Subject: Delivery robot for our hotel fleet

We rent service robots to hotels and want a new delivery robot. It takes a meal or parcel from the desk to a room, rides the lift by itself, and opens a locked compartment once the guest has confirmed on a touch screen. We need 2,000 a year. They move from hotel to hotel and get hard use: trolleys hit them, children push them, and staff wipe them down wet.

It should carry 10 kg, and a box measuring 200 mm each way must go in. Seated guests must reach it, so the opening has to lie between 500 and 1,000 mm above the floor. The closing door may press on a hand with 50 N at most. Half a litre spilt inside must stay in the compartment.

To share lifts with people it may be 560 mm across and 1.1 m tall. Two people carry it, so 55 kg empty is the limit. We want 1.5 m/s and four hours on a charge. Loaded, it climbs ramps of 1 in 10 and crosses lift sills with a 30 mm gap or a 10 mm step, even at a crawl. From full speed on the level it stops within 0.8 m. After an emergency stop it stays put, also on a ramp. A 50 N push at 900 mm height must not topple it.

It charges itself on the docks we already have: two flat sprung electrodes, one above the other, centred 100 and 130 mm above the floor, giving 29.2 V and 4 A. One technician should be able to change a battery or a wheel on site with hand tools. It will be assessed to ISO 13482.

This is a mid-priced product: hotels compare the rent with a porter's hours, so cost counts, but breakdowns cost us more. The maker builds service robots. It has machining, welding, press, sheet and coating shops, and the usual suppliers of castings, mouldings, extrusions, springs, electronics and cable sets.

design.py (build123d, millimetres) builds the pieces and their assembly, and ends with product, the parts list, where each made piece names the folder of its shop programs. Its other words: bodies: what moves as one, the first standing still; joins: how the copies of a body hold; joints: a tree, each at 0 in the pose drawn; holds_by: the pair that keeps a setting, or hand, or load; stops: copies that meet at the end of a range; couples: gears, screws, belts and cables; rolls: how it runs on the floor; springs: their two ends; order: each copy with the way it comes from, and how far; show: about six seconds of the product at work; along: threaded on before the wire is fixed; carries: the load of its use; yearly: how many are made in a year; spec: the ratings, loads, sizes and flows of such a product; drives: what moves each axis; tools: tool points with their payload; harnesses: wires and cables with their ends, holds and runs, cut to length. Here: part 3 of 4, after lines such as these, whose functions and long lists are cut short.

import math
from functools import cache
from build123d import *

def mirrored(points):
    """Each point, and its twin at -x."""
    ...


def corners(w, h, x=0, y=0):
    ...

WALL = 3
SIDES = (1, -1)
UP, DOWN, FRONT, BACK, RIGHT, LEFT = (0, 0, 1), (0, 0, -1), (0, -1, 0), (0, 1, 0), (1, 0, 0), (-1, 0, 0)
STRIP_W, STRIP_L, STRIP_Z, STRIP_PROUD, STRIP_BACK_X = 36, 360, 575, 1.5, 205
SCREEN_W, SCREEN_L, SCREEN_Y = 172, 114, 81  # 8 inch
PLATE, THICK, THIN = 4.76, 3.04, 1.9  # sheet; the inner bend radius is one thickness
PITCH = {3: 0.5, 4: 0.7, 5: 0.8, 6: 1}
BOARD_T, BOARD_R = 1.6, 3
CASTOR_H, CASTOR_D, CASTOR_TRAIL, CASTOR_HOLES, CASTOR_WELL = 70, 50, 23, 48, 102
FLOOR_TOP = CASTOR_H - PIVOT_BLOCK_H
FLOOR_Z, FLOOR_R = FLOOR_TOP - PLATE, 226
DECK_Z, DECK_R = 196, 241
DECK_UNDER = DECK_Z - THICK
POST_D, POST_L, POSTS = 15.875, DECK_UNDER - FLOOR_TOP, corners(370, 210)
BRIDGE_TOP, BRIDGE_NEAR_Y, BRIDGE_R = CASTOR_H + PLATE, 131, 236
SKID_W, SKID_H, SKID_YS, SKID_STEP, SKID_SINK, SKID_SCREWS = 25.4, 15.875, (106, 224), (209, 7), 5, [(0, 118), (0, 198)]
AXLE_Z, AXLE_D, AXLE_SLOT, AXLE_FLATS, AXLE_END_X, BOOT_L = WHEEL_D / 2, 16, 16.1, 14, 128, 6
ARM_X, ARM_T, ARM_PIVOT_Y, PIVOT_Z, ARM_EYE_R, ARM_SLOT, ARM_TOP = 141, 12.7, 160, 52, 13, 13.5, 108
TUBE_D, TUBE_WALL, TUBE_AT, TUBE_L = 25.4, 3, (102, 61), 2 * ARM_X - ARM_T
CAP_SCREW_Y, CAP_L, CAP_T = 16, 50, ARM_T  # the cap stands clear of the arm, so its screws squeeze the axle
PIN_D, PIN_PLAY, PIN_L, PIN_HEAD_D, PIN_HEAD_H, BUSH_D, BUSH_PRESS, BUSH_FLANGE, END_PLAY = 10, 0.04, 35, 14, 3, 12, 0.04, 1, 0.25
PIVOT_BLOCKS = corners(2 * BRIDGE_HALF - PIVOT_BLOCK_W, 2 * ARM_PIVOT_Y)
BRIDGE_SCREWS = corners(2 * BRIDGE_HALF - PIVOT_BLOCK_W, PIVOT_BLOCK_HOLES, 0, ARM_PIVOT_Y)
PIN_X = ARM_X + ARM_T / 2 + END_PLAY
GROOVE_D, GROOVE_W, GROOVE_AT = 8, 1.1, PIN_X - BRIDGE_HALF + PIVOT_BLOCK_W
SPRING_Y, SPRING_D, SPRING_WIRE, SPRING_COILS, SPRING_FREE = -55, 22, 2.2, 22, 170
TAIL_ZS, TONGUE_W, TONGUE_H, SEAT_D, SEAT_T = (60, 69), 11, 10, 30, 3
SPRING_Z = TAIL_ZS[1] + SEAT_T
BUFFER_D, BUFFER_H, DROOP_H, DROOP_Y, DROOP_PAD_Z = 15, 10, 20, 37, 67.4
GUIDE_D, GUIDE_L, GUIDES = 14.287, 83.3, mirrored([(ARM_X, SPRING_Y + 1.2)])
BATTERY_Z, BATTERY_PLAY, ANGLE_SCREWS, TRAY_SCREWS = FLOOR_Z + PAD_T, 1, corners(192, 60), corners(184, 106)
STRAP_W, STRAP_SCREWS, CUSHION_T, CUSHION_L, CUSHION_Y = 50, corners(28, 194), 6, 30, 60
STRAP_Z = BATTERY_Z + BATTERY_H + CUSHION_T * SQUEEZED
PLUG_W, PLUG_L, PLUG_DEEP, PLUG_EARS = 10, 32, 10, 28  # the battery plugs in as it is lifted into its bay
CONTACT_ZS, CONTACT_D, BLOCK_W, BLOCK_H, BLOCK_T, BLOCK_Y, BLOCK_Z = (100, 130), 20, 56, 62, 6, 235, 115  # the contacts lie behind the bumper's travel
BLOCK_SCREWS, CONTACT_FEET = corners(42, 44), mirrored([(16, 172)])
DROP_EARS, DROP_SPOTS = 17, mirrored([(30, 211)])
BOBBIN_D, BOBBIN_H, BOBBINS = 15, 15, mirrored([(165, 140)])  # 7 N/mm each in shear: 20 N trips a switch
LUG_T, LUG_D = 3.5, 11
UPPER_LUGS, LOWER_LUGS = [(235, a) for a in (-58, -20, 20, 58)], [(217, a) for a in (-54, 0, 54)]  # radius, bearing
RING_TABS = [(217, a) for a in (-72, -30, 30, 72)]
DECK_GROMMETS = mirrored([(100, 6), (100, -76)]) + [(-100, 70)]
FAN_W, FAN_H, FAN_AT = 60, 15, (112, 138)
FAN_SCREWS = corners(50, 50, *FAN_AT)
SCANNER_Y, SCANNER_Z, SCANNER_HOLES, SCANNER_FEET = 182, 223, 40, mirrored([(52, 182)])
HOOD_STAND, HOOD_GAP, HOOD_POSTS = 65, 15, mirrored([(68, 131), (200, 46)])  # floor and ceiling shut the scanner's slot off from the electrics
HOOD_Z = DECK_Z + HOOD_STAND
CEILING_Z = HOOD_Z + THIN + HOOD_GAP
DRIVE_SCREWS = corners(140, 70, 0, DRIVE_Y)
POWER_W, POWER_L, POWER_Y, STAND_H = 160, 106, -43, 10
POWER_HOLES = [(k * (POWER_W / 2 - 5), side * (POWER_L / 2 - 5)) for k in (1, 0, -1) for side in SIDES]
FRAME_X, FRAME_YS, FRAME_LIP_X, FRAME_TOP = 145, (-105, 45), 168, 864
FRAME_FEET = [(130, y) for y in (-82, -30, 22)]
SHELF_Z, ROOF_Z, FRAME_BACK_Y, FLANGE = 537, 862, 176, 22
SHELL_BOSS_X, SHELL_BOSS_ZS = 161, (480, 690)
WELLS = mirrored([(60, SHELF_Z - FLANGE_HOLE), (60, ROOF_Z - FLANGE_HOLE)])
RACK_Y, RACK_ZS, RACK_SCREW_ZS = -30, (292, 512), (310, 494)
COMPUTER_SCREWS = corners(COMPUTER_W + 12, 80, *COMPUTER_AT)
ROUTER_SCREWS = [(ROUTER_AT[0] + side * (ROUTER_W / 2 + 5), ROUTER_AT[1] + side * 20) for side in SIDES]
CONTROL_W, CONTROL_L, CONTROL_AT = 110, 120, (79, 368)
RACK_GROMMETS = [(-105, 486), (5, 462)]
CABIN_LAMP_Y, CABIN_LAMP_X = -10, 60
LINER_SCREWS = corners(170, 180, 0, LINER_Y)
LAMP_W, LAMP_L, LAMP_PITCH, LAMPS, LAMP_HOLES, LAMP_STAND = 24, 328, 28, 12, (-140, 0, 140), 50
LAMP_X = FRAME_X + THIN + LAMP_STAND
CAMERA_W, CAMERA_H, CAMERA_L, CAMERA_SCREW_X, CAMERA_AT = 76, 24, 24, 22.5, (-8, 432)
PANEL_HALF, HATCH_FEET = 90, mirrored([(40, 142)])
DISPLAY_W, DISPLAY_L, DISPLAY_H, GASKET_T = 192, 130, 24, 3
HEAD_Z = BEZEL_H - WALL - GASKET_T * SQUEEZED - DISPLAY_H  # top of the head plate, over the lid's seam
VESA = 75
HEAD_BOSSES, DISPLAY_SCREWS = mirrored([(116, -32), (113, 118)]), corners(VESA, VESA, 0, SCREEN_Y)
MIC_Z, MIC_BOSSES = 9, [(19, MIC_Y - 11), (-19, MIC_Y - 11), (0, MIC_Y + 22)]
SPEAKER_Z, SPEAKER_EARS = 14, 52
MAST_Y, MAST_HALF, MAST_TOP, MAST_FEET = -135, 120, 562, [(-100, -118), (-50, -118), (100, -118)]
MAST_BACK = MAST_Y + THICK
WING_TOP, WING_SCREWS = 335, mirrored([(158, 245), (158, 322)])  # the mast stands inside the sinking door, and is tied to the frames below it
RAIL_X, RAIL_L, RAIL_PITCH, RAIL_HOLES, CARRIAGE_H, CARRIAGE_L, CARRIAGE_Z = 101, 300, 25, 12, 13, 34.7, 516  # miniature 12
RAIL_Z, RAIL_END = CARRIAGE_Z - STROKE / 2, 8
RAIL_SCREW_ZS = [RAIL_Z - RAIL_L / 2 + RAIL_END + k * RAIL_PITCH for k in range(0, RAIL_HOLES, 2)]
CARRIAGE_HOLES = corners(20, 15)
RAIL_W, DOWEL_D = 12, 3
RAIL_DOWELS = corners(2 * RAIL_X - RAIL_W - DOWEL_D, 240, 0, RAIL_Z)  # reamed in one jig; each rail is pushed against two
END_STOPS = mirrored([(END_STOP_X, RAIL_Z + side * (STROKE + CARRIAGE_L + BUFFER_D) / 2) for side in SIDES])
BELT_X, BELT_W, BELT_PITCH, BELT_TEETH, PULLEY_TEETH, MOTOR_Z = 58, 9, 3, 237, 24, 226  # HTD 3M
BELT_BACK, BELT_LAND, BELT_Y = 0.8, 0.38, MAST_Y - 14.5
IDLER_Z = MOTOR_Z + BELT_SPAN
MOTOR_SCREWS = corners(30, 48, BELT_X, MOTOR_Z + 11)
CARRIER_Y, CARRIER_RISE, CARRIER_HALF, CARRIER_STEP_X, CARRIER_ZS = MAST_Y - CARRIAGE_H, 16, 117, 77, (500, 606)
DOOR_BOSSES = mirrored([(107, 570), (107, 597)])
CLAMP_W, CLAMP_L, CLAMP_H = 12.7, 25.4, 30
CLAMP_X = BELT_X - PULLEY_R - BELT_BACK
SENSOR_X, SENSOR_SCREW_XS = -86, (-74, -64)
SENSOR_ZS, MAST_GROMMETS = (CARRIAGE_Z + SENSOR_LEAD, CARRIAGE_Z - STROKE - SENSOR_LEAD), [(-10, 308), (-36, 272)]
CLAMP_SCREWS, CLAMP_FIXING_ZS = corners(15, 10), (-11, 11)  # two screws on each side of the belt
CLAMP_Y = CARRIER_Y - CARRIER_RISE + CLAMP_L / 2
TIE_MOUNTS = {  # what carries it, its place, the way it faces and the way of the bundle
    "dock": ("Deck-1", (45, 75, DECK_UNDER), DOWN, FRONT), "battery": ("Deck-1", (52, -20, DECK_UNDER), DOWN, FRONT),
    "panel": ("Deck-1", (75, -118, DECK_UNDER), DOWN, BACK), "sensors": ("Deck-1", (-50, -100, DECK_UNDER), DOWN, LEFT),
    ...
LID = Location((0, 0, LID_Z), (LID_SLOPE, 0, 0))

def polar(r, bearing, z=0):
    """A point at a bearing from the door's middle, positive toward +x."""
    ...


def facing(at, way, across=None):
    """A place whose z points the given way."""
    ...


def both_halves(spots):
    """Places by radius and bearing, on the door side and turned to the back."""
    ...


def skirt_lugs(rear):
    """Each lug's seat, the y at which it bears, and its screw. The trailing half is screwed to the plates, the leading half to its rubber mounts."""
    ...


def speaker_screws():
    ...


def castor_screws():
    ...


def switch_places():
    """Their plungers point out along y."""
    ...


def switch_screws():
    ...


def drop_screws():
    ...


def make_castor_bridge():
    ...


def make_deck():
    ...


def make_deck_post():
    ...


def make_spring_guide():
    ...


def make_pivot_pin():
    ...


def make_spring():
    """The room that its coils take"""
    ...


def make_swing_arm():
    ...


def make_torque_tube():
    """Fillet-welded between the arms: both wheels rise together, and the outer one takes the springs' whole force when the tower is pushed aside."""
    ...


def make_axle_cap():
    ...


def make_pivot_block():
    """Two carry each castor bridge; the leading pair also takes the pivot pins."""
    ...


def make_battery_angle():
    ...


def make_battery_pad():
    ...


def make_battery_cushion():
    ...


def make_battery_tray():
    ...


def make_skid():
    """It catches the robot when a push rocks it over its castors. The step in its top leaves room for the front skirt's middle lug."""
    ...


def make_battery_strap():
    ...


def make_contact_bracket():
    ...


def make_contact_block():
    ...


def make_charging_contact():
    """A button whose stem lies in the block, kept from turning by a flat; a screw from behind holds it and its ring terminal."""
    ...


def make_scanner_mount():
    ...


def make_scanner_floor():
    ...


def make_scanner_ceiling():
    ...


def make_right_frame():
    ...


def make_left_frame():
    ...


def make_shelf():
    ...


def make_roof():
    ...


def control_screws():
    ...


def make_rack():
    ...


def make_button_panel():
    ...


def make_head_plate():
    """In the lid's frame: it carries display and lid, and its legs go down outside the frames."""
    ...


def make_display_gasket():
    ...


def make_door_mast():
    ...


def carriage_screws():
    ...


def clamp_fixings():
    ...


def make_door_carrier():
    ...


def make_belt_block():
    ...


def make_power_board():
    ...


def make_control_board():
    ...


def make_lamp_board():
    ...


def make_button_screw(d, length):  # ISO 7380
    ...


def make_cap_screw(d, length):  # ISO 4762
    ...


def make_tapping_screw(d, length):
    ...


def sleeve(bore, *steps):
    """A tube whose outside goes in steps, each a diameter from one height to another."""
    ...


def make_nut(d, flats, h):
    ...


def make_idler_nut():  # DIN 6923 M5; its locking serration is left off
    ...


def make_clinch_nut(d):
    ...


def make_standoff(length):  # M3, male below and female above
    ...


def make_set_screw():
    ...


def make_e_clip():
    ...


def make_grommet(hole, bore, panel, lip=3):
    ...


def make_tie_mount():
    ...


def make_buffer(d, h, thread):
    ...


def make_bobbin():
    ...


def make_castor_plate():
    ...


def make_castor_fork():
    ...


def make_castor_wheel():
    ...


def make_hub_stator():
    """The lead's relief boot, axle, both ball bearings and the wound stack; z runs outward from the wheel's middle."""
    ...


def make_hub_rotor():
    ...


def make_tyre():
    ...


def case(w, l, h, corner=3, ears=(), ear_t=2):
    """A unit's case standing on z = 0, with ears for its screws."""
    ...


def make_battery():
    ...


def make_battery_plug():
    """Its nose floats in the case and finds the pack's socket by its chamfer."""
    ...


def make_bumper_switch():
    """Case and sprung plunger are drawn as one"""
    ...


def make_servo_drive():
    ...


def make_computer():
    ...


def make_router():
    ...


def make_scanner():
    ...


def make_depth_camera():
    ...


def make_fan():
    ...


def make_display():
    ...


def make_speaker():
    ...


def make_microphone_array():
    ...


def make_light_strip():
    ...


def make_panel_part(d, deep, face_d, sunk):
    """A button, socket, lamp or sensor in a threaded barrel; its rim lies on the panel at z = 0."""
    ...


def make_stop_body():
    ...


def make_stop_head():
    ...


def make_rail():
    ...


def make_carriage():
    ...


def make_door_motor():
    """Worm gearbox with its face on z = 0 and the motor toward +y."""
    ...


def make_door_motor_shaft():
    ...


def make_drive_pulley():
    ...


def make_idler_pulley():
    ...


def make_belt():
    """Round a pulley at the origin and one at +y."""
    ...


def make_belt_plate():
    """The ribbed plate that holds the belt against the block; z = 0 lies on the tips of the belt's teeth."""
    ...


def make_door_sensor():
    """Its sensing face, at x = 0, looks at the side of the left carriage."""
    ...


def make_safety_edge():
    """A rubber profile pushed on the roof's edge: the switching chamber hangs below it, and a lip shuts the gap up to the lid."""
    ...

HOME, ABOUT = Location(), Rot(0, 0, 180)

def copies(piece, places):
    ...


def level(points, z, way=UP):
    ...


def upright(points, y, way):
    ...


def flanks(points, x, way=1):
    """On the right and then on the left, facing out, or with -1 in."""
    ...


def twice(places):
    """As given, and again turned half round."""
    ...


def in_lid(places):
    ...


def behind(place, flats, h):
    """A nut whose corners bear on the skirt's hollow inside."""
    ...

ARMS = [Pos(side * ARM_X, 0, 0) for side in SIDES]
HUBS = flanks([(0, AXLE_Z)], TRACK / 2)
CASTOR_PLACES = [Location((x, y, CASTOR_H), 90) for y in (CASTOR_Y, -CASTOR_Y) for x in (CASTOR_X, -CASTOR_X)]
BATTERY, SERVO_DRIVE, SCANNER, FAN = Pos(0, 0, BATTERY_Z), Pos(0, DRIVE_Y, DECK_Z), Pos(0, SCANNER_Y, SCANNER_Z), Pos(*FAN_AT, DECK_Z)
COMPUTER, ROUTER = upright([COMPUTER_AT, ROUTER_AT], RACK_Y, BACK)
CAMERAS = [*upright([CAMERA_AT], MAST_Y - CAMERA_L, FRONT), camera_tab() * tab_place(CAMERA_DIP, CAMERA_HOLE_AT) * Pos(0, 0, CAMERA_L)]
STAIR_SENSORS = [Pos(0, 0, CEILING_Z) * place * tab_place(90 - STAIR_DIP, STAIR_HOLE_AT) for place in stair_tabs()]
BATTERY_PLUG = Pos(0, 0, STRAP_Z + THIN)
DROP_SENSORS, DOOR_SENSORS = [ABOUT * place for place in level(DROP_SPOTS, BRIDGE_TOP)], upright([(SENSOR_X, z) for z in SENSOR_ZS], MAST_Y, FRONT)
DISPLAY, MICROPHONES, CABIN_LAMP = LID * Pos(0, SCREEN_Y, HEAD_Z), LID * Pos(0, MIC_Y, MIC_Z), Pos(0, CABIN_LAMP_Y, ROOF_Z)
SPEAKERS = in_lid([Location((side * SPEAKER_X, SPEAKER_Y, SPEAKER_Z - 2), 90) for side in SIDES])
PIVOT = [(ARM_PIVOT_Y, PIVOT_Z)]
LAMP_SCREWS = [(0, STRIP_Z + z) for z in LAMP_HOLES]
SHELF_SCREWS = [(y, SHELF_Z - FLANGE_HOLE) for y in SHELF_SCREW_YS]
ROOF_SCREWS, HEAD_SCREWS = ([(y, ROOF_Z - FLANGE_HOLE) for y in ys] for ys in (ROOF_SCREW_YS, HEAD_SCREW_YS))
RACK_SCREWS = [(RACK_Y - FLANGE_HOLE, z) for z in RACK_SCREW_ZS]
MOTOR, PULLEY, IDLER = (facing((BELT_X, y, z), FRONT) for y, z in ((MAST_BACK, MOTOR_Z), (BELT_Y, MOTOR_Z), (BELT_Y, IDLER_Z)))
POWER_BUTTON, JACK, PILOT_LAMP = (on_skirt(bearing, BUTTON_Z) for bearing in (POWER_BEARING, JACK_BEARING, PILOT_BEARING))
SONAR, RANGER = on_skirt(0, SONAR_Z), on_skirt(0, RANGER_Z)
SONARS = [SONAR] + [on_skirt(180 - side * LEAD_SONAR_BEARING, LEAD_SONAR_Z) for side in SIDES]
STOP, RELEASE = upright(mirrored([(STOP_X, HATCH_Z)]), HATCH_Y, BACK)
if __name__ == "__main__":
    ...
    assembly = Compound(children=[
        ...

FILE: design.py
        *copies(make_castor_bridge(), twice([HOME])),  # Castor bridge
        HOME * make_deck(),  # Deck-1
        *copies(make_deck_post(), level(POSTS, FLOOR_TOP)),  # Deck post
        *copies(make_swing_arm(), ARMS),  # Swing arm
        facing((0, *TUBE_AT), RIGHT) * make_torque_tube(),  # Torque tube-1
        *copies(make_pivot_block(), level(PIVOT_BLOCKS, FLOOR_TOP)),  # Pivot block
        *copies(make_axle_cap(), level(mirrored([(ARM_X, 0)]), AXLE_Z - AXLE_FLATS / 2 - CAP_T)),  # Axle cap
        *copies(make_pivot_pin(), flanks(PIVOT, PIN_X, -1)),  # Pivot pin
        *copies(make_spring(), level(mirrored([(ARM_X, SPRING_Y)]), SPRING_Z)),  # Spring
        *copies(sleeve(17, (SEAT_D, 0, SEAT_T)), level(mirrored([(ARM_X, SPRING_Y)]), TAIL_ZS[1])),  # Seat washer
        *copies(make_spring_guide(), level(GUIDES, DECK_UNDER - GUIDE_L)),  # Spring guide
        *copies(make_battery_angle(), twice([HOME])),  # Battery angle
        *copies(make_battery_pad(), level(mirrored([(STRAP_W, 0)]), FLOOR_Z)),  # Battery pad
        HOME * make_battery_strap(),  # Battery strap-1
        *copies(make_battery_cushion(), twice(level([(0, CUSHION_Y)], STRAP_Z - CUSHION_T))),  # Battery cushion
        HOME * make_battery_tray(),  # Battery tray-1
        *copies(make_skid(), twice([HOME])),  # Skid
        HOME * make_contact_bracket(),  # Contact bracket-1
        facing((0, BLOCK_Y, BLOCK_Z), BACK) * make_contact_block(),  # Contact block-1
        *copies(make_charging_contact(), upright([(0, z) for z in CONTACT_ZS], BLOCK_Y + BLOCK_T, BACK)),  # Charging contact
        HOME * make_scanner_mount(),  # Scanner mount-1
        Pos(0, 0, HOOD_Z) * make_scanner_floor(),  # Scanner floor-1
        Pos(0, 0, CEILING_Z) * make_scanner_ceiling(),  # Scanner ceiling-1
        HOME * make_right_frame(),  # Right frame-1
        HOME * make_left_frame(),  # Left frame-1
        HOME * make_rack(),  # Rack-1
        HOME * make_shelf(),  # Shelf-1
        HOME * make_roof(),  # Roof-1
        HOME * make_button_panel(),  # Button panel-1
        HOME * make_door_carrier(),  # Door carrier-1
        HOME * make_door_mast(),  # Door mast-1
        LID * make_head_plate(),  # Head plate-1
        LID * Pos(0, SCREEN_Y, HEAD_Z + DISPLAY_H) * make_display_gasket(),  # Display gasket-1
        Pos(CLAMP_X - CLAMP_W / 2, CLAMP_Y, CARRIAGE_Z) * make_belt_block(),  # Belt block-1
        Pos(0, POWER_Y, DECK_Z + STAND_H) * make_power_board(),  # Power board-1
        facing((CONTROL_AT[0], RACK_Y + STAND_H, CONTROL_AT[1]), BACK) * make_control_board(),  # Control board-1
        *copies(make_lamp_board(), flanks([(0, STRIP_Z)], LAMP_X)),  # Lamp board
        *copies(make_hub_stator(), HUBS),  # Hub stator
        *copies(make_hub_rotor(), HUBS),  # Hub rotor
        *copies(make_tyre(), HUBS),  # Tyre
        *copies(make_castor_plate(), CASTOR_PLACES),  # Castor plate
        *copies(make_castor_fork(), CASTOR_PLACES),  # Castor fork
        *copies(make_castor_wheel(), CASTOR_PLACES),  # Castor wheel
        BATTERY * make_battery(),  # Battery-1
        BATTERY_PLUG * make_battery_plug(),  # Battery plug-1
        SERVO_DRIVE * make_servo_drive(),  # Servo drive-1
        COMPUTER * make_computer(),  # Computer-1
        ROUTER * make_router(),  # Router-1
        SCANNER * make_scanner(),  # Scanner-1
        *copies(make_depth_camera(), CAMERAS),  # Depth camera
        *copies(case(22, 20, 14, 2, mirrored([(DROP_EARS, 0)])), DROP_SENSORS),  # Drop sensor
        *copies(make_panel_part(12, 30, 9, 0.5), STAIR_SENSORS),  # Stair sensor
        *copies(make_bumper_switch(), switch_places()),  # Bumper switch
        *copies(make_bobbin(), level(BOBBINS, FLOOR_TOP) + level(BOBBINS, DECK_UNDER, DOWN)),  # Bumper mount
        HOME * make_safety_edge(),  # Safety edge-1
        FAN * make_fan(),  # Fan-1
        DISPLAY * make_display(),  # Display-1
        *copies(make_speaker(), SPEAKERS),  # Speaker
        MICROPHONES * make_microphone_array(),  # Microphone array-1
        CABIN_LAMP * case(108, 16, 7, 3, mirrored([(CABIN_LAMP_X, 0)])),  # Cabin lamp-1
        *copies(make_light_strip(), twice([HOME])),  # Light strip
        *copies(make_panel_part(16, 18, 12, 0.5), [POWER_BUTTON, RELEASE]),  # Push button
        JACK * make_panel_part(8, 14, 5.6, 9),  # Charge socket-1
        PILOT_LAMP * make_panel_part(8, 14, 5, 0.5),  # Pilot lamp-1
        *copies(make_panel_part(12, 24, 10, 0.5), SONARS),  # Sonar
        RANGER * make_panel_part(8, 18, 5, 1),  # Range sensor-1
        STOP * make_stop_body(),  # Stop body-1
        STOP * make_stop_head(),  # Stop head-1
        *copies(make_nut(16, 19, 3), [behind(POWER_BUTTON, 19, 3), RELEASE * Pos(0, 0, -THIN - 3)]),  # Button nut
        STOP * Pos(0, 0, -THIN - 5) * make_nut(22, 26, 5),  # Stop nut-1
        *copies(make_nut(12, 15, 3), [behind(place, 15, 3) for place in SONARS] + [place * Pos(0, 0, -THIN - 3) for place in STAIR_SENSORS]),  # Sonar nut
        *copies(make_nut(8, 11, 3), [behind(place, 11, 3) for place in (JACK, PILOT_LAMP, RANGER)]),  # Socket nut
        *copies(make_rail(), upright(mirrored([(RAIL_X, RAIL_Z)]), MAST_Y, FRONT)),  # Rail
        *copies(sleeve(0, (DOWEL_D, 0, 6)), upright(RAIL_DOWELS, MAST_Y - 2.5, BACK)),  # Rail dowel
        *copies(make_carriage(), upright(mirrored([(RAIL_X, CARRIAGE_Z)]), MAST_Y, FRONT)),  # Carriage
        MOTOR * make_door_motor(),  # Door motor-1
        MOTOR * make_door_motor_shaft(),  # Door motor shaft-1
        PULLEY * make_drive_pulley(),  # Drive pulley-1
        IDLER * Rot(0, 0, 180 / PULLEY_TEETH) * make_idler_pulley(),  # Idler pulley-1
        IDLER * sleeve(5.1, (8, -6.5, -5), (12, -5, 5), (8, 5, 6.5)),  # Idler bearing-1
        facing((BELT_X, MAST_Y, IDLER_Z), FRONT) * sleeve(5.3, (10, 0, 8)),  # Idler spacer-1
        PULLEY * make_belt(),  # Belt-1
        facing((CLAMP_X + BELT_BACK + BELT_LAND + 1.15, BELT_Y, CARRIAGE_Z), RIGHT) * make_belt_plate(),  # Belt plate-1
        *copies(make_door_sensor(), DOOR_SENSORS),  # Door sensor
        *copies(make_buffer(BUFFER_D, BUFFER_H, 4), level(GUIDES, DECK_UNDER - GUIDE_L, DOWN) + upright(END_STOPS, MAST_Y, FRONT)),  # Buffer
        *copies(make_buffer(BUFFER_D, DROOP_H, 4), level(mirrored([(ARM_X, DROOP_Y)]), FLOOR_TOP)),  # Droop buffer
        *copies(sleeve(PIN_D + 0.02, (BUSH_D + BUSH_PRESS, -11, 0), (18, 0, BUSH_FLANGE)), flanks(PIVOT, ARM_X - ARM_T / 2, -1)),  # Pivot bush
        *copies(make_e_clip(), flanks(PIVOT, PIN_X - GROOVE_AT - 0.05, -1)),  # Pivot clip
        *copies(make_grommet(30, 24, THICK, 2), level(DECK_GROMMETS, DECK_Z)),  # Deck grommet
        *copies(make_grommet(30, 24, THIN), upright(RACK_GROMMETS, RACK_Y, BACK)),  # Rack grommet
        *copies(make_grommet(20, 15, THICK, 1.5), upright(MAST_GROMMETS, MAST_Y, FRONT)),  # Mast grommet
        *copies(make_tie_mount(), [facing(at, way, along) for _, at, way, along in TIE_MOUNTS.values()]),  # Tie mount
        *copies(make_standoff(STAND_H), level([(x, POWER_Y + y) for x, y in POWER_HOLES], DECK_Z) + upright(control_screws(), RACK_Y, BACK)),  # Board standoff
        *copies(make_standoff(LAMP_STAND), flanks(LAMP_SCREWS, LAMP_X, -1)),  # Lamp standoff
        *copies(make_standoff(HOOD_STAND), level(HOOD_POSTS, DECK_Z)),  # Floor standoff
        *copies(make_standoff(HOOD_GAP), level(HOOD_POSTS, HOOD_Z + THIN)),  # Ceiling standoff
        *copies(sleeve(3, (4, -6, 0)), flanks(LAMP_SCREWS, LAMP_X + BOARD_T, -1)),  # Strip insert
        *copies(make_clinch_nut(6), twice(level(castor_screws(), BRIDGE_TOP))),  # Bridge nut
        *copies(make_clinch_nut(4), flanks(SHELF_SCREWS, FRAME_X - THIN, -1) + upright(WELLS[::2], FRAME_BACK_Y - THIN, FRONT)),  # Shelf nut
        *copies(make_clinch_nut(4), level(LINER_SCREWS, SHELF_Z - THIN, DOWN)),  # Liner nut
        *copies(make_clinch_nut(4), flanks(ROOF_SCREWS + HEAD_SCREWS, FRAME_X - THIN, -1) + upright(WELLS[1::2], FRAME_BACK_Y - THIN, FRONT)),  # Roof nut
        *copies(make_clinch_nut(4), flanks(RACK_SCREWS, FRAME_X - THIN, -1)),  # Rack nut
        *copies(make_clinch_nut(4), level(CONTACT_FEET, CASTOR_H, DOWN)),  # Strap nut
        *copies(make_clinch_nut(4), upright([(x, BLOCK_Z + z) for x, z in BLOCK_SCREWS], BLOCK_Y - THICK, FRONT)),  # Block nut
        *copies(make_clinch_nut(6), level(mirrored(FRAME_FEET) + MAST_FEET, DECK_UNDER, DOWN)),  # Deck nut
        *copies(make_clinch_nut(3), upright(COMPUTER_SCREWS + ROUTER_SCREWS + control_screws(), RACK_Y - THIN, FRONT)),  # Computer nut
        *copies(make_clinch_nut(4), upright(END_STOPS, MAST_BACK, BACK)),  # Mast nut
        *copies(make_clinch_nut(4), upright(WING_SCREWS, FRAME_YS[0] + THIN, BACK)),  # Frame nut
        *copies(make_clinch_nut(4), level(HATCH_FEET, ROOF_Z - THIN, DOWN)),  # Panel nut
        *copies(make_clinch_nut(3), level(mirrored([(CABIN_LAMP_X, CABIN_LAMP_Y)]), ROOF_Z - THIN, DOWN)),  # Lamp nut
        *copies(make_button_screw(6, 10), twice(level(castor_screws(), CASTOR_H - 2, DOWN))),  # Castor screw
        *copies(make_cap_screw(6, 45), twice(level(BRIDGE_SCREWS, BRIDGE_TOP))),  # Bridge screw
        *copies(make_cap_screw(6, 25), level(corners(2 * ARM_X, 2 * CAP_SCREW_Y), AXLE_Z - AXLE_FLATS / 2 - CAP_T, DOWN)),  # Axle screw
        *copies(make_button_screw(6, 16), level(POSTS, FLOOR_Z, DOWN) + level(POSTS + GUIDES, DECK_Z)),  # Post screw
        *copies(make_button_screw(4, 6), level(ANGLE_SCREWS, FLOOR_TOP + THIN)),  # Battery screw
        *copies(make_button_screw(4, 8), level(TRAY_SCREWS, FLOOR_Z - THICK, DOWN)),  # Tray screw
        *copies(make_button_screw(6, 16), twice(level(SKID_SCREWS, FLOOR_Z - SKID_H + SKID_SINK, DOWN))),  # Skid screw
        *copies(make_button_screw(4, 8), level(STRAP_SCREWS, FLOOR_TOP + THIN)),  # Strap screw
        *copies(make_button_screw(3, 6), [ABOUT * place for place in level(drop_screws(), BRIDGE_TOP + 2)]),  # Drop sensor screw
        *copies(make_button_screw(3, 16), level(switch_screws(), BRIDGE_TOP + 10)),  # Switch screw
        *copies(make_button_screw(3, 5), level([(0, side * PLUG_EARS) for side in SIDES], STRAP_Z + THIN + 2)),  # Plug screw
        *copies(make_button_screw(3, 6), level(HOOD_POSTS, CEILING_Z + THIN)),  # Ceiling screw
        *copies(make_button_screw(4, 8), upright(WING_SCREWS, FRAME_YS[0] - THICK, FRONT)),  # Mast screw
        *copies(make_button_screw(3, 6), level(DRIVE_SCREWS, DECK_Z + 3) + level(SCANNER_FEET, DECK_Z + THIN)),  # Deck screw
        *copies(make_button_screw(4, 6), level(HATCH_FEET, ROOF_Z + THIN)),  # Panel screw
        *copies(make_button_screw(4, 12), upright([(x, BLOCK_Z + z) for x, z in BLOCK_SCREWS], BLOCK_Y + BLOCK_T, BACK) + level(CONTACT_FEET, BRIDGE_TOP + THICK)),  # Block screw
        *copies(sleeve(4.3, (12, 0, 1)), upright([(0, z) for z in CONTACT_ZS], BLOCK_Y, FRONT)),  # Contact washer
        *copies(sleeve(4.3, (9, 0, 1)), upright([(0, z) for z in CONTACT_ZS], BLOCK_Y - 1, FRONT)),  # Lock washer
        *copies(make_button_screw(4, 8), upright([(0, z) for z in CONTACT_ZS], BLOCK_Y - 2, FRONT)),  # Contact screw
        *copies(make_button_screw(3, 6), level(corners(SCANNER_HOLES, SCANNER_HOLES, 0, SCANNER_Y), SCANNER_Z - THIN, DOWN)),  # Scanner screw
        *copies(make_button_screw(3, 20), level(FAN_SCREWS, DECK_Z + FAN_H)),  # Fan screw
        *copies(make_button_screw(3, 6), level([(x, POWER_Y + y) for x, y in POWER_HOLES], DECK_Z + STAND_H + BOARD_T) + upright(control_screws(), RACK_Y + STAND_H + BOARD_T, BACK)),  # Board screw
        *copies(make_button_screw(6, 10), level(mirrored(FRAME_FEET), DECK_Z + THIN) + level(MAST_FEET, DECK_Z + THICK)),  # Foot screw
        *copies(make_button_screw(3, 8), flanks(LAMP_SCREWS, FRAME_X, -1)),  # Strip screw
        *copies(make_button_screw(3, 6), upright(COMPUTER_SCREWS + ROUTER_SCREWS, RACK_Y + 2, BACK)),  # Computer screw
        *copies(make_button_screw(4, 8), flanks(RACK_SCREWS, FRAME_X + THIN)),  # Rack screw
        *copies(make_button_screw(4, 8), flanks(SHELF_SCREWS, FRAME_X + THIN)),  # Shelf screw
        *copies(sleeve(4.3, (9, 0, 0.8)), level(LINER_SCREWS, SHELF_Z + WALL)),  # Liner washer
        *copies(make_button_screw(4, 8), level(LINER_SCREWS, SHELF_Z + WALL + 0.8)),  # Liner screw
        *copies(make_button_screw(4, 8), flanks(ROOF_SCREWS, FRAME_X + THIN) + flanks(HEAD_SCREWS, FRAME_X + 2 * THIN)),  # Roof screw
        *copies(make_cap_screw(3, 8), upright(mirrored([(RAIL_X, z) for z in RAIL_SCREW_ZS]), MAST_Y - 3.5, FRONT)),  # Rail screw
        *copies(make_button_screw(4, 8), upright(MOTOR_SCREWS, MAST_Y, FRONT)),  # Motor screw
        PULLEY * facing((-8, 0, -10), LEFT) * make_set_screw(),  # Pulley screw-1
        IDLER * Pos(0, 0, 6.5) * make_button_screw(5, 30),  # Idler screw-1
        facing((BELT_X, MAST_BACK, IDLER_Z), BACK) * make_idler_nut(),  # Idler nut-1
        *copies(make_button_screw(3, 12), upright([(x, z) for z in SENSOR_ZS for x in SENSOR_SCREW_XS], MAST_Y - 9, FRONT)),  # Door sensor screw

        *copies(make_button_screw(3, 8), [camera * place for camera, t in zip(CAMERAS, (THICK, THIN)) for place in level(mirrored([(CAMERA_SCREW_X, 0)]), -CAMERA_L - t, DOWN)]),  # Camera screw
        *copies(make_button_screw(3, 12), [facing((CLAMP_X + BELT_BACK + BELT_LAND + 4.15, BELT_Y + y, CARRIAGE_Z + z), RIGHT) for y, z in CLAMP_SCREWS]),  # Belt screw
        *copies(make_button_screw(3, 5), upright(carriage_screws(), CARRIER_Y - THIN, FRONT)),  # Carriage screw
        *copies(make_button_screw(3, 8), upright(clamp_fixings(), CARRIER_Y - CARRIER_RISE - THIN, FRONT)),  # Carrier screw
        *copies(make_button_screw(3, 6), level(mirrored([(CABIN_LAMP_X, CABIN_LAMP_Y)]), ROOF_Z + 2)),  # Cabin lamp screw
        *copies(make_button_screw(4, 8), in_lid(level(DISPLAY_SCREWS, HEAD_Z - THIN, DOWN))),  # Display screw
        *copies(make_button_screw(3, 8), level([polar(*lug) for lug in UPPER_LUGS], DECK_Z + LUG_T)),  # Lug screw
        *copies(make_button_screw(4, 8), level([polar(*lug) for lug in LOWER_LUGS], FLOOR_Z - LUG_T, DOWN)),  # Skirt screw
        *copies(make_button_screw(4, 8), [ABOUT * seat * Pos(0, 0, LUG_T) for seat, *_ in skirt_lugs(True)] + level(BOBBINS, FLOOR_Z, DOWN) + level(BOBBINS, DECK_Z)),  # Bumper screw
        *copies(make_button_screw(3, 6), level(both_halves(RING_TABS), DECK_Z + WALL)),  # Ring screw
        *copies(make_button_screw(4, 8), upright(WELLS, FRAME_BACK_Y + WALL, BACK)),  # Rear shell screw
        *copies(make_tapping_screw(4.2, 13), upright(mirrored([(SHELL_BOSS_X, z) for z in SHELL_BOSS_ZS]), FRAME_YS[0] + THIN, BACK)),  # Front shell screw
        *copies(make_tapping_screw(3.5, 9.5), upright(DOOR_BOSSES, CARRIER_Y, BACK)),  # Door screw
        *copies(make_tapping_screw(3.5, 9.5), in_lid(level(HEAD_BOSSES, HEAD_Z - THIN, DOWN))),  # Lid screw
        *copies(make_tapping_screw(2.9, 9.5), in_lid(level(MIC_BOSSES, MIC_Z - BOARD_T, DOWN) + level(speaker_screws(), SPEAKER_Z - 2, DOWN))),  # Audio screw
    ])


# ==== Product

def made(folder, material, finish):
    return {"folder": folder, "material": material, "finish": finish}


def unit(name, material, finish, grams, threads=(), **more):
    return {"bought": name, "material": material, "finish": finish, "grams": grams, **({"threads": list(threads)} if threads else {}), **more}


def threads(d, start, end, points=((0, 0),), male=False):
    return [{"male": male, "d": d, "pitch": PITCH.get(d, 1), "from": [x, y, start], "to": [x, y, end]} for x, y in points]


CASTOR = "swivel castor, top plate 60 x 60, 50 x 20 rubber, 40 kg"
HUB_MOTOR = "hub servo motor 6.5 inch, 24 V 150 W, 5 N m rated, 15 N m peak, with Hall sensors, 1024-line encoder and solid tyre"
DOOR_MOTOR = "door gear motor with worm, 24 V 15 W, 100 rpm, 0.65 N m, 8 mm D-shaft, Hall encoder 12 V, with leads"
RAIL = f"profile rail and carriage miniature 12, standard, {RAIL_L} long, first hole at {RAIL_END}, 2.84 kN"
IDLER_UNIT = "toothed idler pulley HTD 3M, 24 teeth, on two ball bearings, bore 5"
STOP_UNIT = "latching emergency stop for a 22 mm hole, mushroom head 40, 2 NC, 24 V 3 A, with leads"

PIECES = {
    "Front shell": made("front_shell", "ABS", "#f2f2ee plastic"),
    "Rear shell": made("rear_shell", "ABS", "#f2f2ee plastic"),
    "Front skirt": made("front_skirt", "ABS", "#f2f2ee plastic"),
    "Rear skirt": made("rear_skirt", "ABS", "#f2f2ee plastic"),
    "Lid": made("lid", "ABS", "#f2f2ee plastic"),
    "Door": made("door", "PC", "#0b0c10 plastic"),
    "Door back": made("door_back", "ABS", "black plastic"),
    "Light ring": made("light_ring", "PC", "#52f2a8 plastic"),  # opal, and green when lit
    "Side strip": made("side_strip", "PC", "black plastic"),
    "Crescent window": made("crescent_window", "PC", "black plastic"),  # a black that passes infrared
    "Port cover": made("port_cover", "ABS", "black plastic"),
    "Liner": made("liner", "ABS", "light grey plastic"),
    "Jamb": made("jamb", "PVC", "black plastic"),
    "Bottom plate": made("bottom_plate", "mild steel S235", "black paint"),
    "Castor bridge": made("castor_bridge", "mild steel S235", "black paint"),
    "Deck": made("deck", "mild steel S235", "black paint"),
    "Deck post": made("deck_post", "free-cutting steel 11SMnPb30", "zinc steel"),
    "Swing arm": made("swing_arm", "mild steel S235", "black paint"),
    "Torque tube": made("torque_tube", "mild steel S235", "black paint"),
    "Pivot block": made("pivot_block", "aluminium 6061-T6", "aluminium"),
    "Axle cap": made("axle_cap", "mild steel S235", "zinc steel"),
    "Pivot pin": made("pivot_pin", "free-cutting steel 11SMnPb30", "zinc steel"),
    "Spring": made("spring", "spring steel", "blackened steel"),
    "Spring guide": made("spring_guide", "free-cutting steel 11SMnPb30", "zinc steel"),
    "Battery angle": made("battery_angle", "steel DC01", "dark grey paint"),
    "Battery pad": made("battery_pad", "rubber EPDM", "black rubber"),
    "Battery strap": made("battery_strap", "steel DC01", "dark grey paint"),
    "Battery cushion": made("battery_cushion", "foam", "black foam"),
    "Battery tray": made("battery_tray", "mild steel S235", "black paint"),
    "Skid": made("skid", "aluminium 6061-T6", "aluminium"),
    "Contact bracket": made("contact_bracket", "mild steel S235", "black paint"),
    "Contact block": made("contact_block", "acetal (POM)", "black plastic"),
    "Charging contact": made("charging_contact", "brass C360", "nickel"),
    "Scanner mount": made("scanner_mount", "steel DC01", "dark grey paint"),
    "Scanner floor": made("scanner_floor", "aluminium 5052-H32", "#f2f2ee paint"),
    "Scanner ceiling": made("scanner_ceiling", "aluminium 5052-H32", "#f2f2ee paint"),
    "Right frame": made("right_frame", "steel DC01", "dark grey paint"),
    "Left frame": made("left_frame", "steel DC01", "dark grey paint"),
    "Rack": made("rack", "steel DC01", "dark grey paint"),
    "Shelf": made("shelf", "steel DC01", "dark grey paint"),
    "Roof": made("roof", "steel DC01", "dark grey paint"),
    "Button panel": made("button_panel", "steel DC01", "dark grey paint"),
    "Door carrier": made("door_carrier", "steel DC01", "dark grey paint"),
    "Door mast": made("door_mast", "mild steel S235", "black paint"),
    "Head plate": made("head_plate", "steel DC01", "dark grey paint"),
    "Display gasket": made("display_gasket", "foam", "black foam"),
    "Belt block": made("belt_block", "aluminium 6061-T6", "aluminium"),
    "Power board": made("power_board", "FR4", "green plastic"),
    "Control board": made("control_board", "FR4", "green plastic"),
    "Lamp board": made("lamp_board", "FR4", "green plastic"),
    "Hub stator": unit(HUB_MOTOR, "steel", "steel", 1500),
    "Hub rotor": unit(HUB_MOTOR, "aluminium", "aluminium", 1050),
    "Tyre": unit(HUB_MOTOR, "rubber", "black rubber", 380),
    "Castor plate": unit(CASTOR, "zinc steel", "zinc steel", 86),
    "Castor fork": unit(CASTOR, "zinc steel", "zinc steel", 93),
    "Castor wheel": unit(CASTOR, "rubber", "grey", 33),
    "Battery": unit("LiFePO4 battery pack 25.6 V 20 Ah with protection board, thermistor and CAN charge gauge, blade socket", "ABS", "#27406b plastic", 4700),
    "Battery plug": unit("floating blind-mate blade connector, 2 x 35 A and 3 signal contacts, with leads", "PBT", "black plastic", 25),
    "Servo drive": unit("dual hub servo drive 24 V, 2 x 15 A, 30 A peak, supply limit 16 A, CAN, wired stop input, shorts the windings when unpowered", "aluminium", "black paint", 430),
    "Computer": unit("fanless navigation computer 12 V 20 W with inertial unit", "aluminium", "aluminium", 850),
    "Router": unit("4G and Wi-Fi router with lift radio, 12 V 4 W", "aluminium", "black paint", 190),
    "Scanner": unit("laser scanner 270 degrees 10 m, 12 V 4 W, Ethernet", "PC", "black plastic", 130, threads(3, 0, 6, corners(SCANNER_HOLES, SCANNER_HOLES))),
    "Depth camera": unit("stereo depth camera, USB 5 V 2 W", "aluminium", "black paint", 70, threads(3, -CAMERA_L, 8 - CAMERA_L, mirrored([(CAMERA_SCREW_X, 0)]))),
    "Drop sensor": unit("infrared drop sensor 5 V, analogue output", "ABS", "black plastic", 8),
    "Stair sensor": unit("laser time-of-flight sensor M12, 1.5 m, 5 ms, 12 V, NPN open collector, on while it finds the floor", "PBT", "black plastic", 14, threads(12, 0, -9, male=True)),
    "Bumper switch": unit("snap-action switch with sprung plunger, 1 NC, trips at 0.5 mm, 3 mm overtravel, with leads", "PBT", "black plastic", 9),
    "Bumper mount": unit("rubber bobbin mount 15 x 15, 40 Shore A, M4 steel insert at each end", "rubber", "black rubber", 7, threads(4, 0, 6) + threads(4, BOBBIN_H, BOBBIN_H - 6)),
    "Safety edge": unit("pressure-sensitive safety edge, push-on EPDM profile with sealing lip, 8k2 end resistor, with lead", "rubber", "black rubber", 45, flexible=True),
    "Fan": unit("axial fan 60 x 60 x 15, 12 V 1.5 W, 28 m3/h", "PBT", "black plastic", 35),
    "Display": unit("8 inch touch display with panel computer and audio amplifier, 12 V 10 W", "glass", "#3b4a6b plastic", 520, threads(4, 0, 8, corners(VESA, VESA))),
    "Speaker": unit("boxed loudspeaker 90 x 34, 4 ohm 3 W", "ABS", "black plastic", 55),
    "Microphone array": unit("seven-microphone array, USB 5 V", "FR4", "green plastic", 25),
    "Cabin lamp": unit("LED lamp bar 12 V 1 W", "PC", "white plastic", 14),
    "Light strip": unit("self-adhesive RGB LED strip 12 V 4 W, 10 wide", "silicone", "white plastic", 20, flexible=True),
    "Push button": unit("vandal-proof push button 16 mm, 1 NO, 24 V 2 A, with leads", "stainless steel", "steel", 16, threads(16, 0, -9, male=True)),
    "Charge socket": unit("DC panel socket 5.5 x 2.5, M8, 30 V 5 A, with leads", "brass", "black plastic", 5, threads(8, 0, -9, male=True)),
    "Pilot lamp": unit("LED pilot lamp 8 mm, 12 V, with leads", "brass", "chrome", 4, threads(8, 0, -9, male=True)),
    "Sonar": unit("ultrasonic range sensor M12, 5 V, M8 connector", "PBT", "grey plastic", 9, threads(12, 0, -9, male=True)),
    "Range sensor": unit("infrared range sensor M8, 5 V, M8 connector", "PBT", "grey plastic", 5, threads(8, 0, -9, male=True)),
    "Stop body": unit(STOP_UNIT, "PA6", "yellow plastic", 34, threads(22, 0, -12, male=True)),
    "Stop head": unit(STOP_UNIT, "PA6", "red plastic", 18),
    "Stop nut": unit("panel nut M22 x 1", "brass", "nickel", 8, threads(22, 0, 5)),
    "Button nut": unit("panel nut M16 x 1", "brass", "nickel", 3, threads(16, 0, 3)),
    "Sonar nut": unit("panel nut M12 x 1", "brass", "nickel", 2, threads(12, 0, 3)),
    "Socket nut": unit("panel nut M8 x 1", "brass", "nickel", 1, threads(8, 0, 3)),
    "Rail": unit(RAIL, "bearing steel", "ground steel", 195),
    "Carriage": unit(RAIL, "bearing steel", "ground steel", 34, threads(3, CARRIAGE_H, CARRIAGE_H - 3.6, CARRIAGE_HOLES)),
    "Door motor": unit(DOOR_MOTOR, "zinc alloy", "zinc alloy", 370, threads(4, 0, -6, [(x - BELT_X, z - MOTOR_Z) for x, z in MOTOR_SCREWS])),
    "Door motor shaft": unit(DOOR_MOTOR, "steel", "steel", 39),
    "Drive pulley": unit("flanged timing pulley 3M-24 for a 9 mm belt, 8 mm bore, one set screw", "aluminium 6061", "aluminium", 14, [{"male": False, "d": 4, "pitch": PITCH[4], "from": [-8, 0, -10], "to": [-4, 0, -10]}]),
    "Idler pulley": unit(IDLER_UNIT, "aluminium 6061", "aluminium", 11),
    "Idler bearing": unit(IDLER_UNIT, "bearing steel", "steel", 7),
    "Idler spacer": unit("spacer sleeve 5.3 x 10 x 8", "aluminium", "aluminium", 1.2),
    "Belt": unit("timing belt round-tooth 3 mm, 9 wide, endless, 711 long, 237 teeth", "rubber", "black rubber", 14, flexible=True),
    "Belt plate": unit("belt clamp plate HTD 3M, 9 wide, four holes", "aluminium", "aluminium", 3.8),
    "Door sensor": unit("flat inductive proximity sensor 12 V, 4 mm, NPN open collector", "PBT", "yellow plastic", 9),
    "Buffer": unit("rubber stop buffer 15 x 10, stud M4 x 10", "rubber", "black rubber", 4, threads(4, 0, -10, male=True)),
    "Droop buffer": unit("rubber stop buffer 15 x 20, stud M4 x 10", "rubber", "black rubber", 6, threads(4, 0, -10, male=True)),
    "Pivot bush": unit("flanged plain bush 10 x 12 x 12, flange 18, plastic", "filled pa6 with solid lubricant", "dark grey plastic", 0.8),
    "Pivot clip": {"bought": "DIN6799 8"},
    "Seat washer": {"bought": "ISO7089 M16"},
    "Rail dowel": {"bought": "ISO2338 3x6"},
    "Deck grommet": unit("rubber grommet for a 30 mm hole, 30 x 24, 3 mm panel", "rubber", "black rubber", 4, flexible=True),
    "Rack grommet": unit("rubber grommet for a 30 mm hole, 30 x 24, 2 mm panel", "rubber", "black rubber", 4, flexible=True),
    "Mast grommet": unit("rubber grommet for a 20 mm hole, 20 x 15, 3 mm panel", "rubber", "black rubber", 2, flexible=True),
    "Tie mount": unit("self-adhesive cable tie mount 19 x 19", "pa66", "white plastic", 0.8),
    "Board standoff": unit("brass hexagon pillar M3 x 10, male and female", "brass", "brass", 2.2, threads(3, 0, -6, male=True) + threads(3, STAND_H, STAND_H - 7)),
    "Lamp standoff": unit("brass hexagon pillar M3 x 50, male and female", "brass", "brass", 11, threads(3, 0, -6, male=True) + threads(3, LAMP_STAND, LAMP_STAND - 7)),
    "Floor standoff": unit("brass hexagon pillar M3 x 65, male and female", "brass", "brass", 14, threads(3, 0, -6, male=True) + threads(3, HOOD_STAND, HOOD_STAND - 7)),
    "Ceiling standoff": unit("brass hexagon pillar M3 x 15, male and female", "brass", "brass", 3.3, threads(3, 0, -6, male=True) + threads(3, HOOD_GAP, HOOD_GAP - 7)),
    "Strip insert": {"bought": "INSERT M3x6"},
    "Bridge nut": {"bought": "CLINCH M6"},
    "Shelf nut": {"bought": "CLINCH M4"},
    "Liner nut": {"bought": "CLINCH M4"},
    "Roof nut": {"bought": "CLINCH M4"},
    "Rack nut": {"bought": "CLINCH M4"},
    "Strap nut": {"bought": "CLINCH M4"},
    "Block nut": {"bought": "CLINCH M4"},
    "Deck nut": {"bought": "CLINCH M6"},
    "Computer nut": {"bought": "CLINCH M3"},
    "Mast nut": {"bought": "CLINCH M4"},
    "Frame nut": {"bought": "CLINCH M4"},
    "Panel nut": {"bought": "CLINCH M4"},
    "Lamp nut": {"bought": "CLINCH M3"},
    "Castor screw": {"bought": "ISO7380 M6x10"},
    "Bridge screw": {"bought": "ISO4762 M6x45"},
    "Axle screw": {"bought": "ISO4762 M6x25"},
    "Post screw": {"bought": "ISO7380 M6x16"},
    "Battery screw": {"bought": "ISO7380 M4x6"},
    "Tray screw": {"bought": "ISO7380 M4x8"},
    "Skid screw": {"bought": "ISO7380 M6x16"},
    "Strap screw": {"bought": "ISO7380 M4x8"},
    "Drop sensor screw": {"bought": "ISO7380 M3x6"},
    "Switch screw": {"bought": "ISO7380 M3x16"},
    "Plug screw": {"bought": "ISO7380 M3x5"},
    "Ceiling screw": {"bought": "ISO7380 M3x6"},
    "Mast screw": {"bought": "ISO7380 M4x8"},
    "Deck screw": {"bought": "ISO7380 M3x6"},
    "Panel screw": {"bought": "ISO7380 M4x6"},
    "Block screw": {"bought": "ISO7380 M4x12"},
    "Contact washer": unit("large washer 4.3 x 12 x 1, brass", "brass", "brass", 0.8),
    "Lock washer": unit("conical spring washer DIN 6796 M4, 4.3 x 9 x 1", "spring steel", "zinc steel", 0.4),  # drawn pressed flat
    "Contact screw": {"bought": "ISO7380 M4x8"},
    "Scanner screw": {"bought": "ISO7380 M3x6"},
    "Fan screw": {"bought": "ISO7380 M3x20"},
    "Board screw": {"bought": "ISO7380 M3x6"},
    "Foot screw": {"bought": "ISO7380 M6x10"},
    "Strip screw": {"bought": "ISO7380 M3x8"},
    "Computer screw": {"bought": "ISO7380 M3x6"},
    "Rack screw": {"bought": "ISO7380 M4x8"},
    "Shelf screw": {"bought": "ISO7380 M4x8"},
    "Liner washer": {"bought": "NYLON M4"},
    "Liner screw": {"bought": "ISO7380 M4x8"},
    "Roof screw": {"bought": "ISO7380 M4x8"},
    "Rail screw": {"bought": "ISO4762 M3x8"},
    "Motor screw": {"bought": "ISO7380 M4x8"},
    "Pulley screw": {"bought": "ISO4026 M4x5"},
    "Idler screw": {"bought": "ISO7380 M5x30"},
    "Idler nut": unit("serrated flange nut M5, class 8, zinc plated, DIN 6923", "steel, class 8", "zinc steel", 2.1, threads(5, 0, 5)),
    "Door sensor screw": {"bought": "ISO7380 M3x12"},
    "Camera screw": {"bought": "ISO7380 M3x8"},
    "Belt screw": {"bought": "ISO7380 M3x12"},
    "Carriage screw": {"bought": "ISO7380 M3x5"},
    "Carrier screw": {"bought": "ISO7380 M3x8"},
    "Cabin lamp screw": {"bought": "ISO7380 M3x6"},
    "Display screw": {"bought": "ISO7380 M4x8"},
    "Lug screw": {"bought": "ISO7380 M3x8"},
    "Skirt screw": {"bought": "ISO7380 M4x8"},
    "Bumper screw": {"bought": "ISO7380 M4x8"},
    "Ring screw": {"bought": "ISO7380 M3x6"},
    "Rear shell screw": {"bought": "ISO7380 M4x8"},
    "Front shell screw": {"bought": "TAPPING 4.2x13"},
    "Door screw": {"bought": "TAPPING 3.5x9.5"},
    "Lid screw": {"bought": "TAPPING 3.5x9.5"},
    "Audio screw": {"bought": "TAPPING 2.9x9.5"},
}


def some(name, first, last):
    return [f"{name}-{k}" for k in range(first, last + 1)]


def put(names, way=None, travel=30, **more):
    return {"put": [names] if isinstance(names, str) else names, **({"from": [round(v, 5) for v in way], "travel": travel} if way is not None else {}), **more}


def group(name, *steps):
    return {"group": name, "steps": list(steps)}


def axis_of(place, way=1):
    return tuple(Plane(place).z_dir * way)


def panel_steps(names, nut, place):
    return [put(names, axis_of(place), 45), put(nut, axis_of(place, -1), 40)]


def side_steps(name, first, count, way=1, travel=20):
    return [put(some(name, first, first + count - 1), (way, 0, 0), travel), put(some(name, first + count, first + 2 * count - 1), (-way, 0, 0), travel)]


def bridge_steps(k, *nuts):
    return [put(f"Castor bridge-{k}"), put(some("Bridge nut", 8 * k - 7, 8 * k), UP), *nuts,
            *[put([f"Castor {part}-{n}" for part in ("plate", "fork", "wheel")], DOWN, 80) for n in (2 * k - 1, 2 * k)], put(some("Castor screw", 8 * k - 7, 8 * k), DOWN, 80)]


def hub_steps(k):
    return [put([f"Hub stator-{k}", f"Hub rotor-{k}", f"Tyre-{k}"], DOWN, 150), put(f"Axle cap-{k}", DOWN, 90), put(some("Axle screw", 2 * k - 1, 2 * k), DOWN, 100)]


def tie_mounts(copy, way):
    return [f"Tie mount-{k}" for k, (on, _, faces, _) in enumerate(TIE_MOUNTS.values(), 1) if (on, faces) == (copy, way)]


LID_DOWN = axis_of(LID, -1)
ORDER = [
    # Rolling base
    put("Bottom plate-1"), put(some("Droop buffer", 1, 2) + some("Battery angle", 1, 2), UP), put(some("Battery screw", 1, 4), UP),
    group("strap", put("Battery strap-1"), put(some("Battery cushion", 1, 2), DOWN, 150), put("Battery plug-1", UP), put(some("Plug screw", 1, 2), UP)),
    put("@strap", UP, 50), put(some("Strap screw", 1, 4), UP, 170),
    group("swing frame", put("Torque tube-1"), *side_steps("Swing arm", 1, 1), *side_steps("Pivot bush", 1, 1, -1), *hub_steps(1), *hub_steps(2),
          put(["Pivot block-1", "Pivot block-3"], BACK, 50), *side_steps("Pivot pin", 1, 1, travel=110), put(some("Pivot clip", 1, 2), UP, 130)),
    put("@swing frame", UP, 200), put(["Pivot block-2", "Pivot block-4"], UP, 160),
    group("bracket", put("Contact bracket-1"), put(some("Block nut", 1, 4), FRONT, 90)),
    group("contacts", put("Contact block-1"), put("@bracket", FRONT), put(some("Block screw", 1, 4), BACK), put(some("Charging contact", 1, 2), BACK),
          put(some("Contact washer", 1, 2), FRONT, 90), put(some("Lock washer", 1, 2), FRONT, 90), put(some("Contact screw", 1, 2), FRONT, 90)),
    group("rear bridge", *bridge_steps(1, put(some("Strap nut", 1, 2), DOWN)), put(some("Bumper switch", 1, 2), UP), put(some("Switch screw", 1, 4), UP)),
    group("front bridge", *bridge_steps(2), put(some("Drop sensor", 1, 2), UP), put(some("Drop sensor screw", 1, 4), UP)),
    put("@rear bridge", UP, 200), put("@front bridge", UP, 200), put(some("Bridge screw", 1, 8), UP, 160), put("@contacts", UP, 120), put(some("Block screw", 5, 6), UP, 120),
    put(some("Deck post", 1, 4), UP, 160), put(some("Post screw", 1, 4), DOWN, 50), put(some("Seat washer", 1, 2), UP, 130), put(some("Spring", 1, 2), UP, 130),
    group("deck", put("Deck-1"), put(some("Deck nut", 1, 9), DOWN), put(some("Deck grommet", 1, 5), UP), put(some("Spring guide", 1, 2) + tie_mounts("Deck-1", DOWN), DOWN),
          put(some("Post screw", 9, 10), UP), put(some("Buffer", 1, 2), DOWN)),
    put("@deck", UP, 100), put(some("Post screw", 5, 8), UP),
    put(["Servo drive-1", "Fan-1"] + some("Board standoff", 1, 6), UP), put(some("Deck screw", 1, 4) + some("Fan screw", 1, 4), UP, 50),
    put(["Power board-1"] + tie_mounts("Deck-1", UP) + tie_mounts("Servo drive-1", UP), UP), put(some("Board screw", 1, 6), UP),
    group("scanner", put("Scanner mount-1"), put("Scanner-1", UP), put(some("Scanner screw", 1, 4), DOWN, 40)), put("@scanner", UP, 50), put(some("Deck screw", 5, 6), UP, 110),
    # Tower
    group("right frame", put("Right frame-1"), put(some("Frame nut", 1, 2), BACK)), group("left frame", put("Left frame-1"), put(some("Frame nut", 3, 4), BACK)),
    put("@right frame", UP, 110), put("@left frame", UP, 110), put(some("Foot screw", 1, 6), UP, 700),
    *[step for k, side in ((1, 1), (2, -1)) for step in (
        group(f"strip {k}", put(f"Side strip-{k}"), put(some("Strip insert", 3 * k - 2, 3 * k), (-side, 0, 0)), put(f"Lamp board-{k}", (-side, 0, 0)),
              put(some("Lamp standoff", 3 * k - 2, 3 * k), (-side, 0, 0))),
        put(f"@strip {k}", (side, 0, 0), 110), put(some("Strip screw", 3 * k - 2, 3 * k), (-side, 0, 0)))],
    group("rack", put("Rack-1"), *side_steps("Rack nut", 1, 2, -1), put(some("Computer nut", 1, 10) + tie_mounts("Rack-1", FRONT), FRONT),
          put(["Computer-1", "Router-1"] + some("Rack grommet", 1, 2) + some("Board standoff", 7, 10), BACK),
          put(some("Computer screw", 1, 6), BACK, 90), put("Control board-1", BACK, 90), put(some("Board screw", 7, 10), BACK, 90)),
    put("@rack", FRONT, 320), *side_steps("Rack screw", 1, 2, travel=110),
    group("door drive", put("Door mast-1"), put(some("Mast nut", 1, 4), BACK), put(some("Mast grommet", 1, 2) + some("Rail dowel", 1, 4) + tie_mounts("Door mast-1", FRONT), FRONT),
          put(["Door motor-1", "Door motor shaft-1"], BACK, 50), put(some("Motor screw", 1, 4) + ["Depth camera-1"], FRONT), put(some("Camera screw", 1, 2), BACK, 50),
          put("Drive pulley-1", FRONT), put("Pulley screw-1", LEFT), put("Idler spacer-1", FRONT), put(["Idler bearing-1", "Idler pulley-1"], FRONT),
          put("Idler screw-1", FRONT, 40), put("Idler nut-1", BACK, 40), put("Belt-1", in_place="wound"),  # the endless belt is slipped on with the idler slack
          put("Belt block-1", FRONT), put("Belt plate-1", FRONT), put(some("Belt screw", 1, 4), RIGHT, 90), put(["Rail-1", "Carriage-1"], FRONT), put(["Rail-2", "Carriage-2"], FRONT),
          put(some("Rail screw", 1, 12), FRONT), put(some("Buffer", 3, 6) + some("Door sensor", 1, 2), FRONT), put(some("Door sensor screw", 1, 4), FRONT)),
    put("@door drive", FRONT, 160), put(some("Mast screw", 1, 4), FRONT, 150), put(some("Foot screw", 7, 9), UP, 700),
    group("shelf", put("Shelf-1"), *side_steps("Shelf nut", 1, 2, -1), put(some("Shelf nut", 5, 6), FRONT), put(some("Liner nut", 1, 4) + tie_mounts("Shelf-1", DOWN), DOWN)),
    put("@shelf", BACK, 400), *side_steps("Shelf screw", 1, 2, travel=110),
    put("Liner-1", UP, 340), put(some("Liner washer", 1, 4), UP, 340), put(some("Liner screw", 1, 4), UP, 340), put(some("Jamb", 1, 2), FRONT, 190),
    group("buttons", put("Button panel-1"), *panel_steps("Depth camera-2", some("Camera screw", 3, 4), CAMERAS[1]),
          *panel_steps("Push button-2", "Button nut-2", RELEASE), *panel_steps(["Stop body-1", "Stop head-1"], "Stop nut-1", STOP)),
    group("roof", put("Roof-1"), *side_steps("Roof nut", 1, 4, -1), put(some("Roof nut", 9, 10), FRONT), put(some("Panel nut", 1, 2) + some("Lamp nut", 1, 2), DOWN),
          put(["Cabin lamp-1"] + tie_mounts("Roof-1", UP), UP), put(some("Cabin lamp screw", 1, 2), UP), put("Safety edge-1", FRONT, 60)),
    put("@roof", UP, 50), *side_steps("Roof screw", 1, 2, travel=110), put("@buttons", UP), put(some("Panel screw", 1, 2), UP, 70),
    group("door", put("Door-1"), put("Door carrier-1", BACK, 100), put(some("Door screw", 1, 4), BACK, 100), put("Door back-1", BACK, 60)),
    put("@door", UP, 440), put(some("Carriage screw", 1, 8) + some("Carrier screw", 1, 2), FRONT, 110),
    group("battery", put("Battery tray-1"), put(some("Battery pad", 1, 2), UP), put("Battery-1", UP)), put("@battery", DOWN, 170), put(some("Tray screw", 1, 4), DOWN, 40),
    # Covers
    group("front skirt", put("Front skirt-1"), put("Port cover-1", LEFT), *panel_steps("Push button-1", "Button nut-1", POWER_BUTTON),
          *panel_steps("Charge socket-1", "Socket nut-1", JACK), *panel_steps("Pilot lamp-1", "Socket nut-2", PILOT_LAMP),
          *panel_steps("Range sensor-1", "Socket nut-3", RANGER), *panel_steps("Sonar-1", "Sonar nut-1", SONAR)),
    put("@front skirt", FRONT, 280), put(some("Lug screw", 1, 4), UP), put(some("Skirt screw", 1, 3), DOWN, 40),
    group("bumper", put("Rear skirt-1"), put(some("Bumper mount", 1, 2), DOWN), put(some("Bumper mount", 3, 4), UP), put(some("Bumper screw", 1, 2), UP), put(some("Bumper screw", 3, 4), DOWN),
          *[step for k in (2, 3) for step in panel_steps(f"Sonar-{k}", f"Sonar nut-{k}", SONARS[k - 1])]),
    put("@bumper", BACK, 280), put(some("Bumper screw", 5, 6), DOWN, 40), put(some("Bumper screw", 7, 8), UP),
    put(some("Skid", 1, 2), DOWN, 40), put(some("Skid screw", 1, 4), DOWN, 40),
    *[step for k, way in ((1, -1), (2, 1)) for step in (
        group(f"ring {k}", put(f"Light ring-{k}"), put(f"Light strip-{k}", DOWN)),
        put(f"@ring {k}", path=[[0, 0, 40], [0, 280 * way, 0]]), put(some("Ring screw", 4 * k - 3, 4 * k), UP))],
    group("ceiling", put("Scanner ceiling-1"), *[step for k in (1, 2) for step in panel_steps(f"Stair sensor-{k}", f"Sonar nut-{k + 3}", STAIR_SENSORS[k - 1])]),
    put(some("Floor standoff", 1, 4), path=[[0, 0, 40], [0, 240, 0]]), put("Scanner floor-1", path=[[0, 0, 40], [0, 240, 0]]), put(some("Ceiling standoff", 1, 4), UP),
    put("@ceiling", path=[[0, 0, 25], [0, 240, 0]]), put(some("Ceiling screw", 1, 4), UP),
    group("front shell", put("Front shell-1"), put("Crescent window-1", BACK, 220)), put("@front shell", FRONT, 280), put(some("Front shell screw", 1, 4), BACK, 380),
    group("screen", put("Head plate-1"), put("Display-1", axis_of(LID)), put(some("Display screw", 1, 4), LID_DOWN, 90), put("Display gasket-1", axis_of(LID))),
    group("head", put("Lid-1"), put(["Microphone array-1"] + some("Speaker", 1, 2), LID_DOWN, 60), put(some("Audio screw", 1, 7), LID_DOWN, 60),
          put("@screen", LID_DOWN, 90), put(some("Lid screw", 1, 4), LID_DOWN, 110)),
    put("@head", UP, 100), *side_steps("Roof screw", 5, 2, travel=110),
    put("Rear shell-1", BACK, 280), put(some("Rear shell screw", 1, 4), BACK, 100),
]

# Machine screws in the base and the door drive go in with threadlocker, and the liner's with sealant under their nylon washers; no join names these
JOINS = [
    *[[nut, sheet, "press"] for sheet, nuts in (
        ("Castor bridge-1", some("Bridge nut", 1, 8) + some("Strap nut", 1, 2)), ("Castor bridge-2", some("Bridge nut", 9, 16)),
        ("Right frame-1", some("Frame nut", 1, 2)), ("Left frame-1", some("Frame nut", 3, 4)),
        ("Contact bracket-1", some("Block nut", 1, 4)), ("Deck-1", some("Deck nut", 1, 9)), ("Door mast-1", some("Mast nut", 1, 4) + some("Rail dowel", 1, 4)),
        ("Shelf-1", some("Shelf nut", 1, 6) + some("Liner nut", 1, 4)), ("Rack-1", some("Rack nut", 1, 4) + some("Computer nut", 1, 10)),
        ("Roof-1", some("Roof nut", 1, 10) + some("Panel nut", 1, 2) + some("Lamp nut", 1, 2)),
        ("Side strip-1", some("Strip insert", 1, 3)), ("Side strip-2", some("Strip insert", 4, 6)),  # the knurled inserts are melted in
        ("Swing arm-1", ["Pivot bush-1"]), ("Swing arm-2", ["Pivot bush-2"])) for nut in nuts],
    *[[grommet, "Deck-1", "snap"] for grommet in some("Deck grommet", 1, 5)], *[[grommet, "Rack-1", "snap"] for grommet in some("Rack grommet", 1, 2)],
    *[[f"Tie mount-{k}", mount[0], "glue"] for k, mount in enumerate(TIE_MOUNTS.values(), 1)],
    *[join for k in (1, 2) for join in ([f"Mast grommet-{k}", "Door mast-1", "snap"], [f"Light strip-{k}", f"Light ring-{k}", "glue"], [f"Swing arm-{k}", "Torque tube-1", "weld"],
                                        [f"Battery pad-{k}", "Battery tray-1", "glue"], [f"Battery cushion-{k}", "Battery strap-1", "glue"])],
    ["Display gasket-1", "Display-1", "glue"], ["Crescent window-1", "Front shell-1", "glue"], ["Port cover-1", "Front skirt-1", "glue"],
    ["Jamb-1", "Right frame-1", "glue"], ["Jamb-2", "Left frame-1", "glue"], ["Door back-1", "Door-1", "glue"], ["Safety edge-1", "Roof-1", "glue"],
]
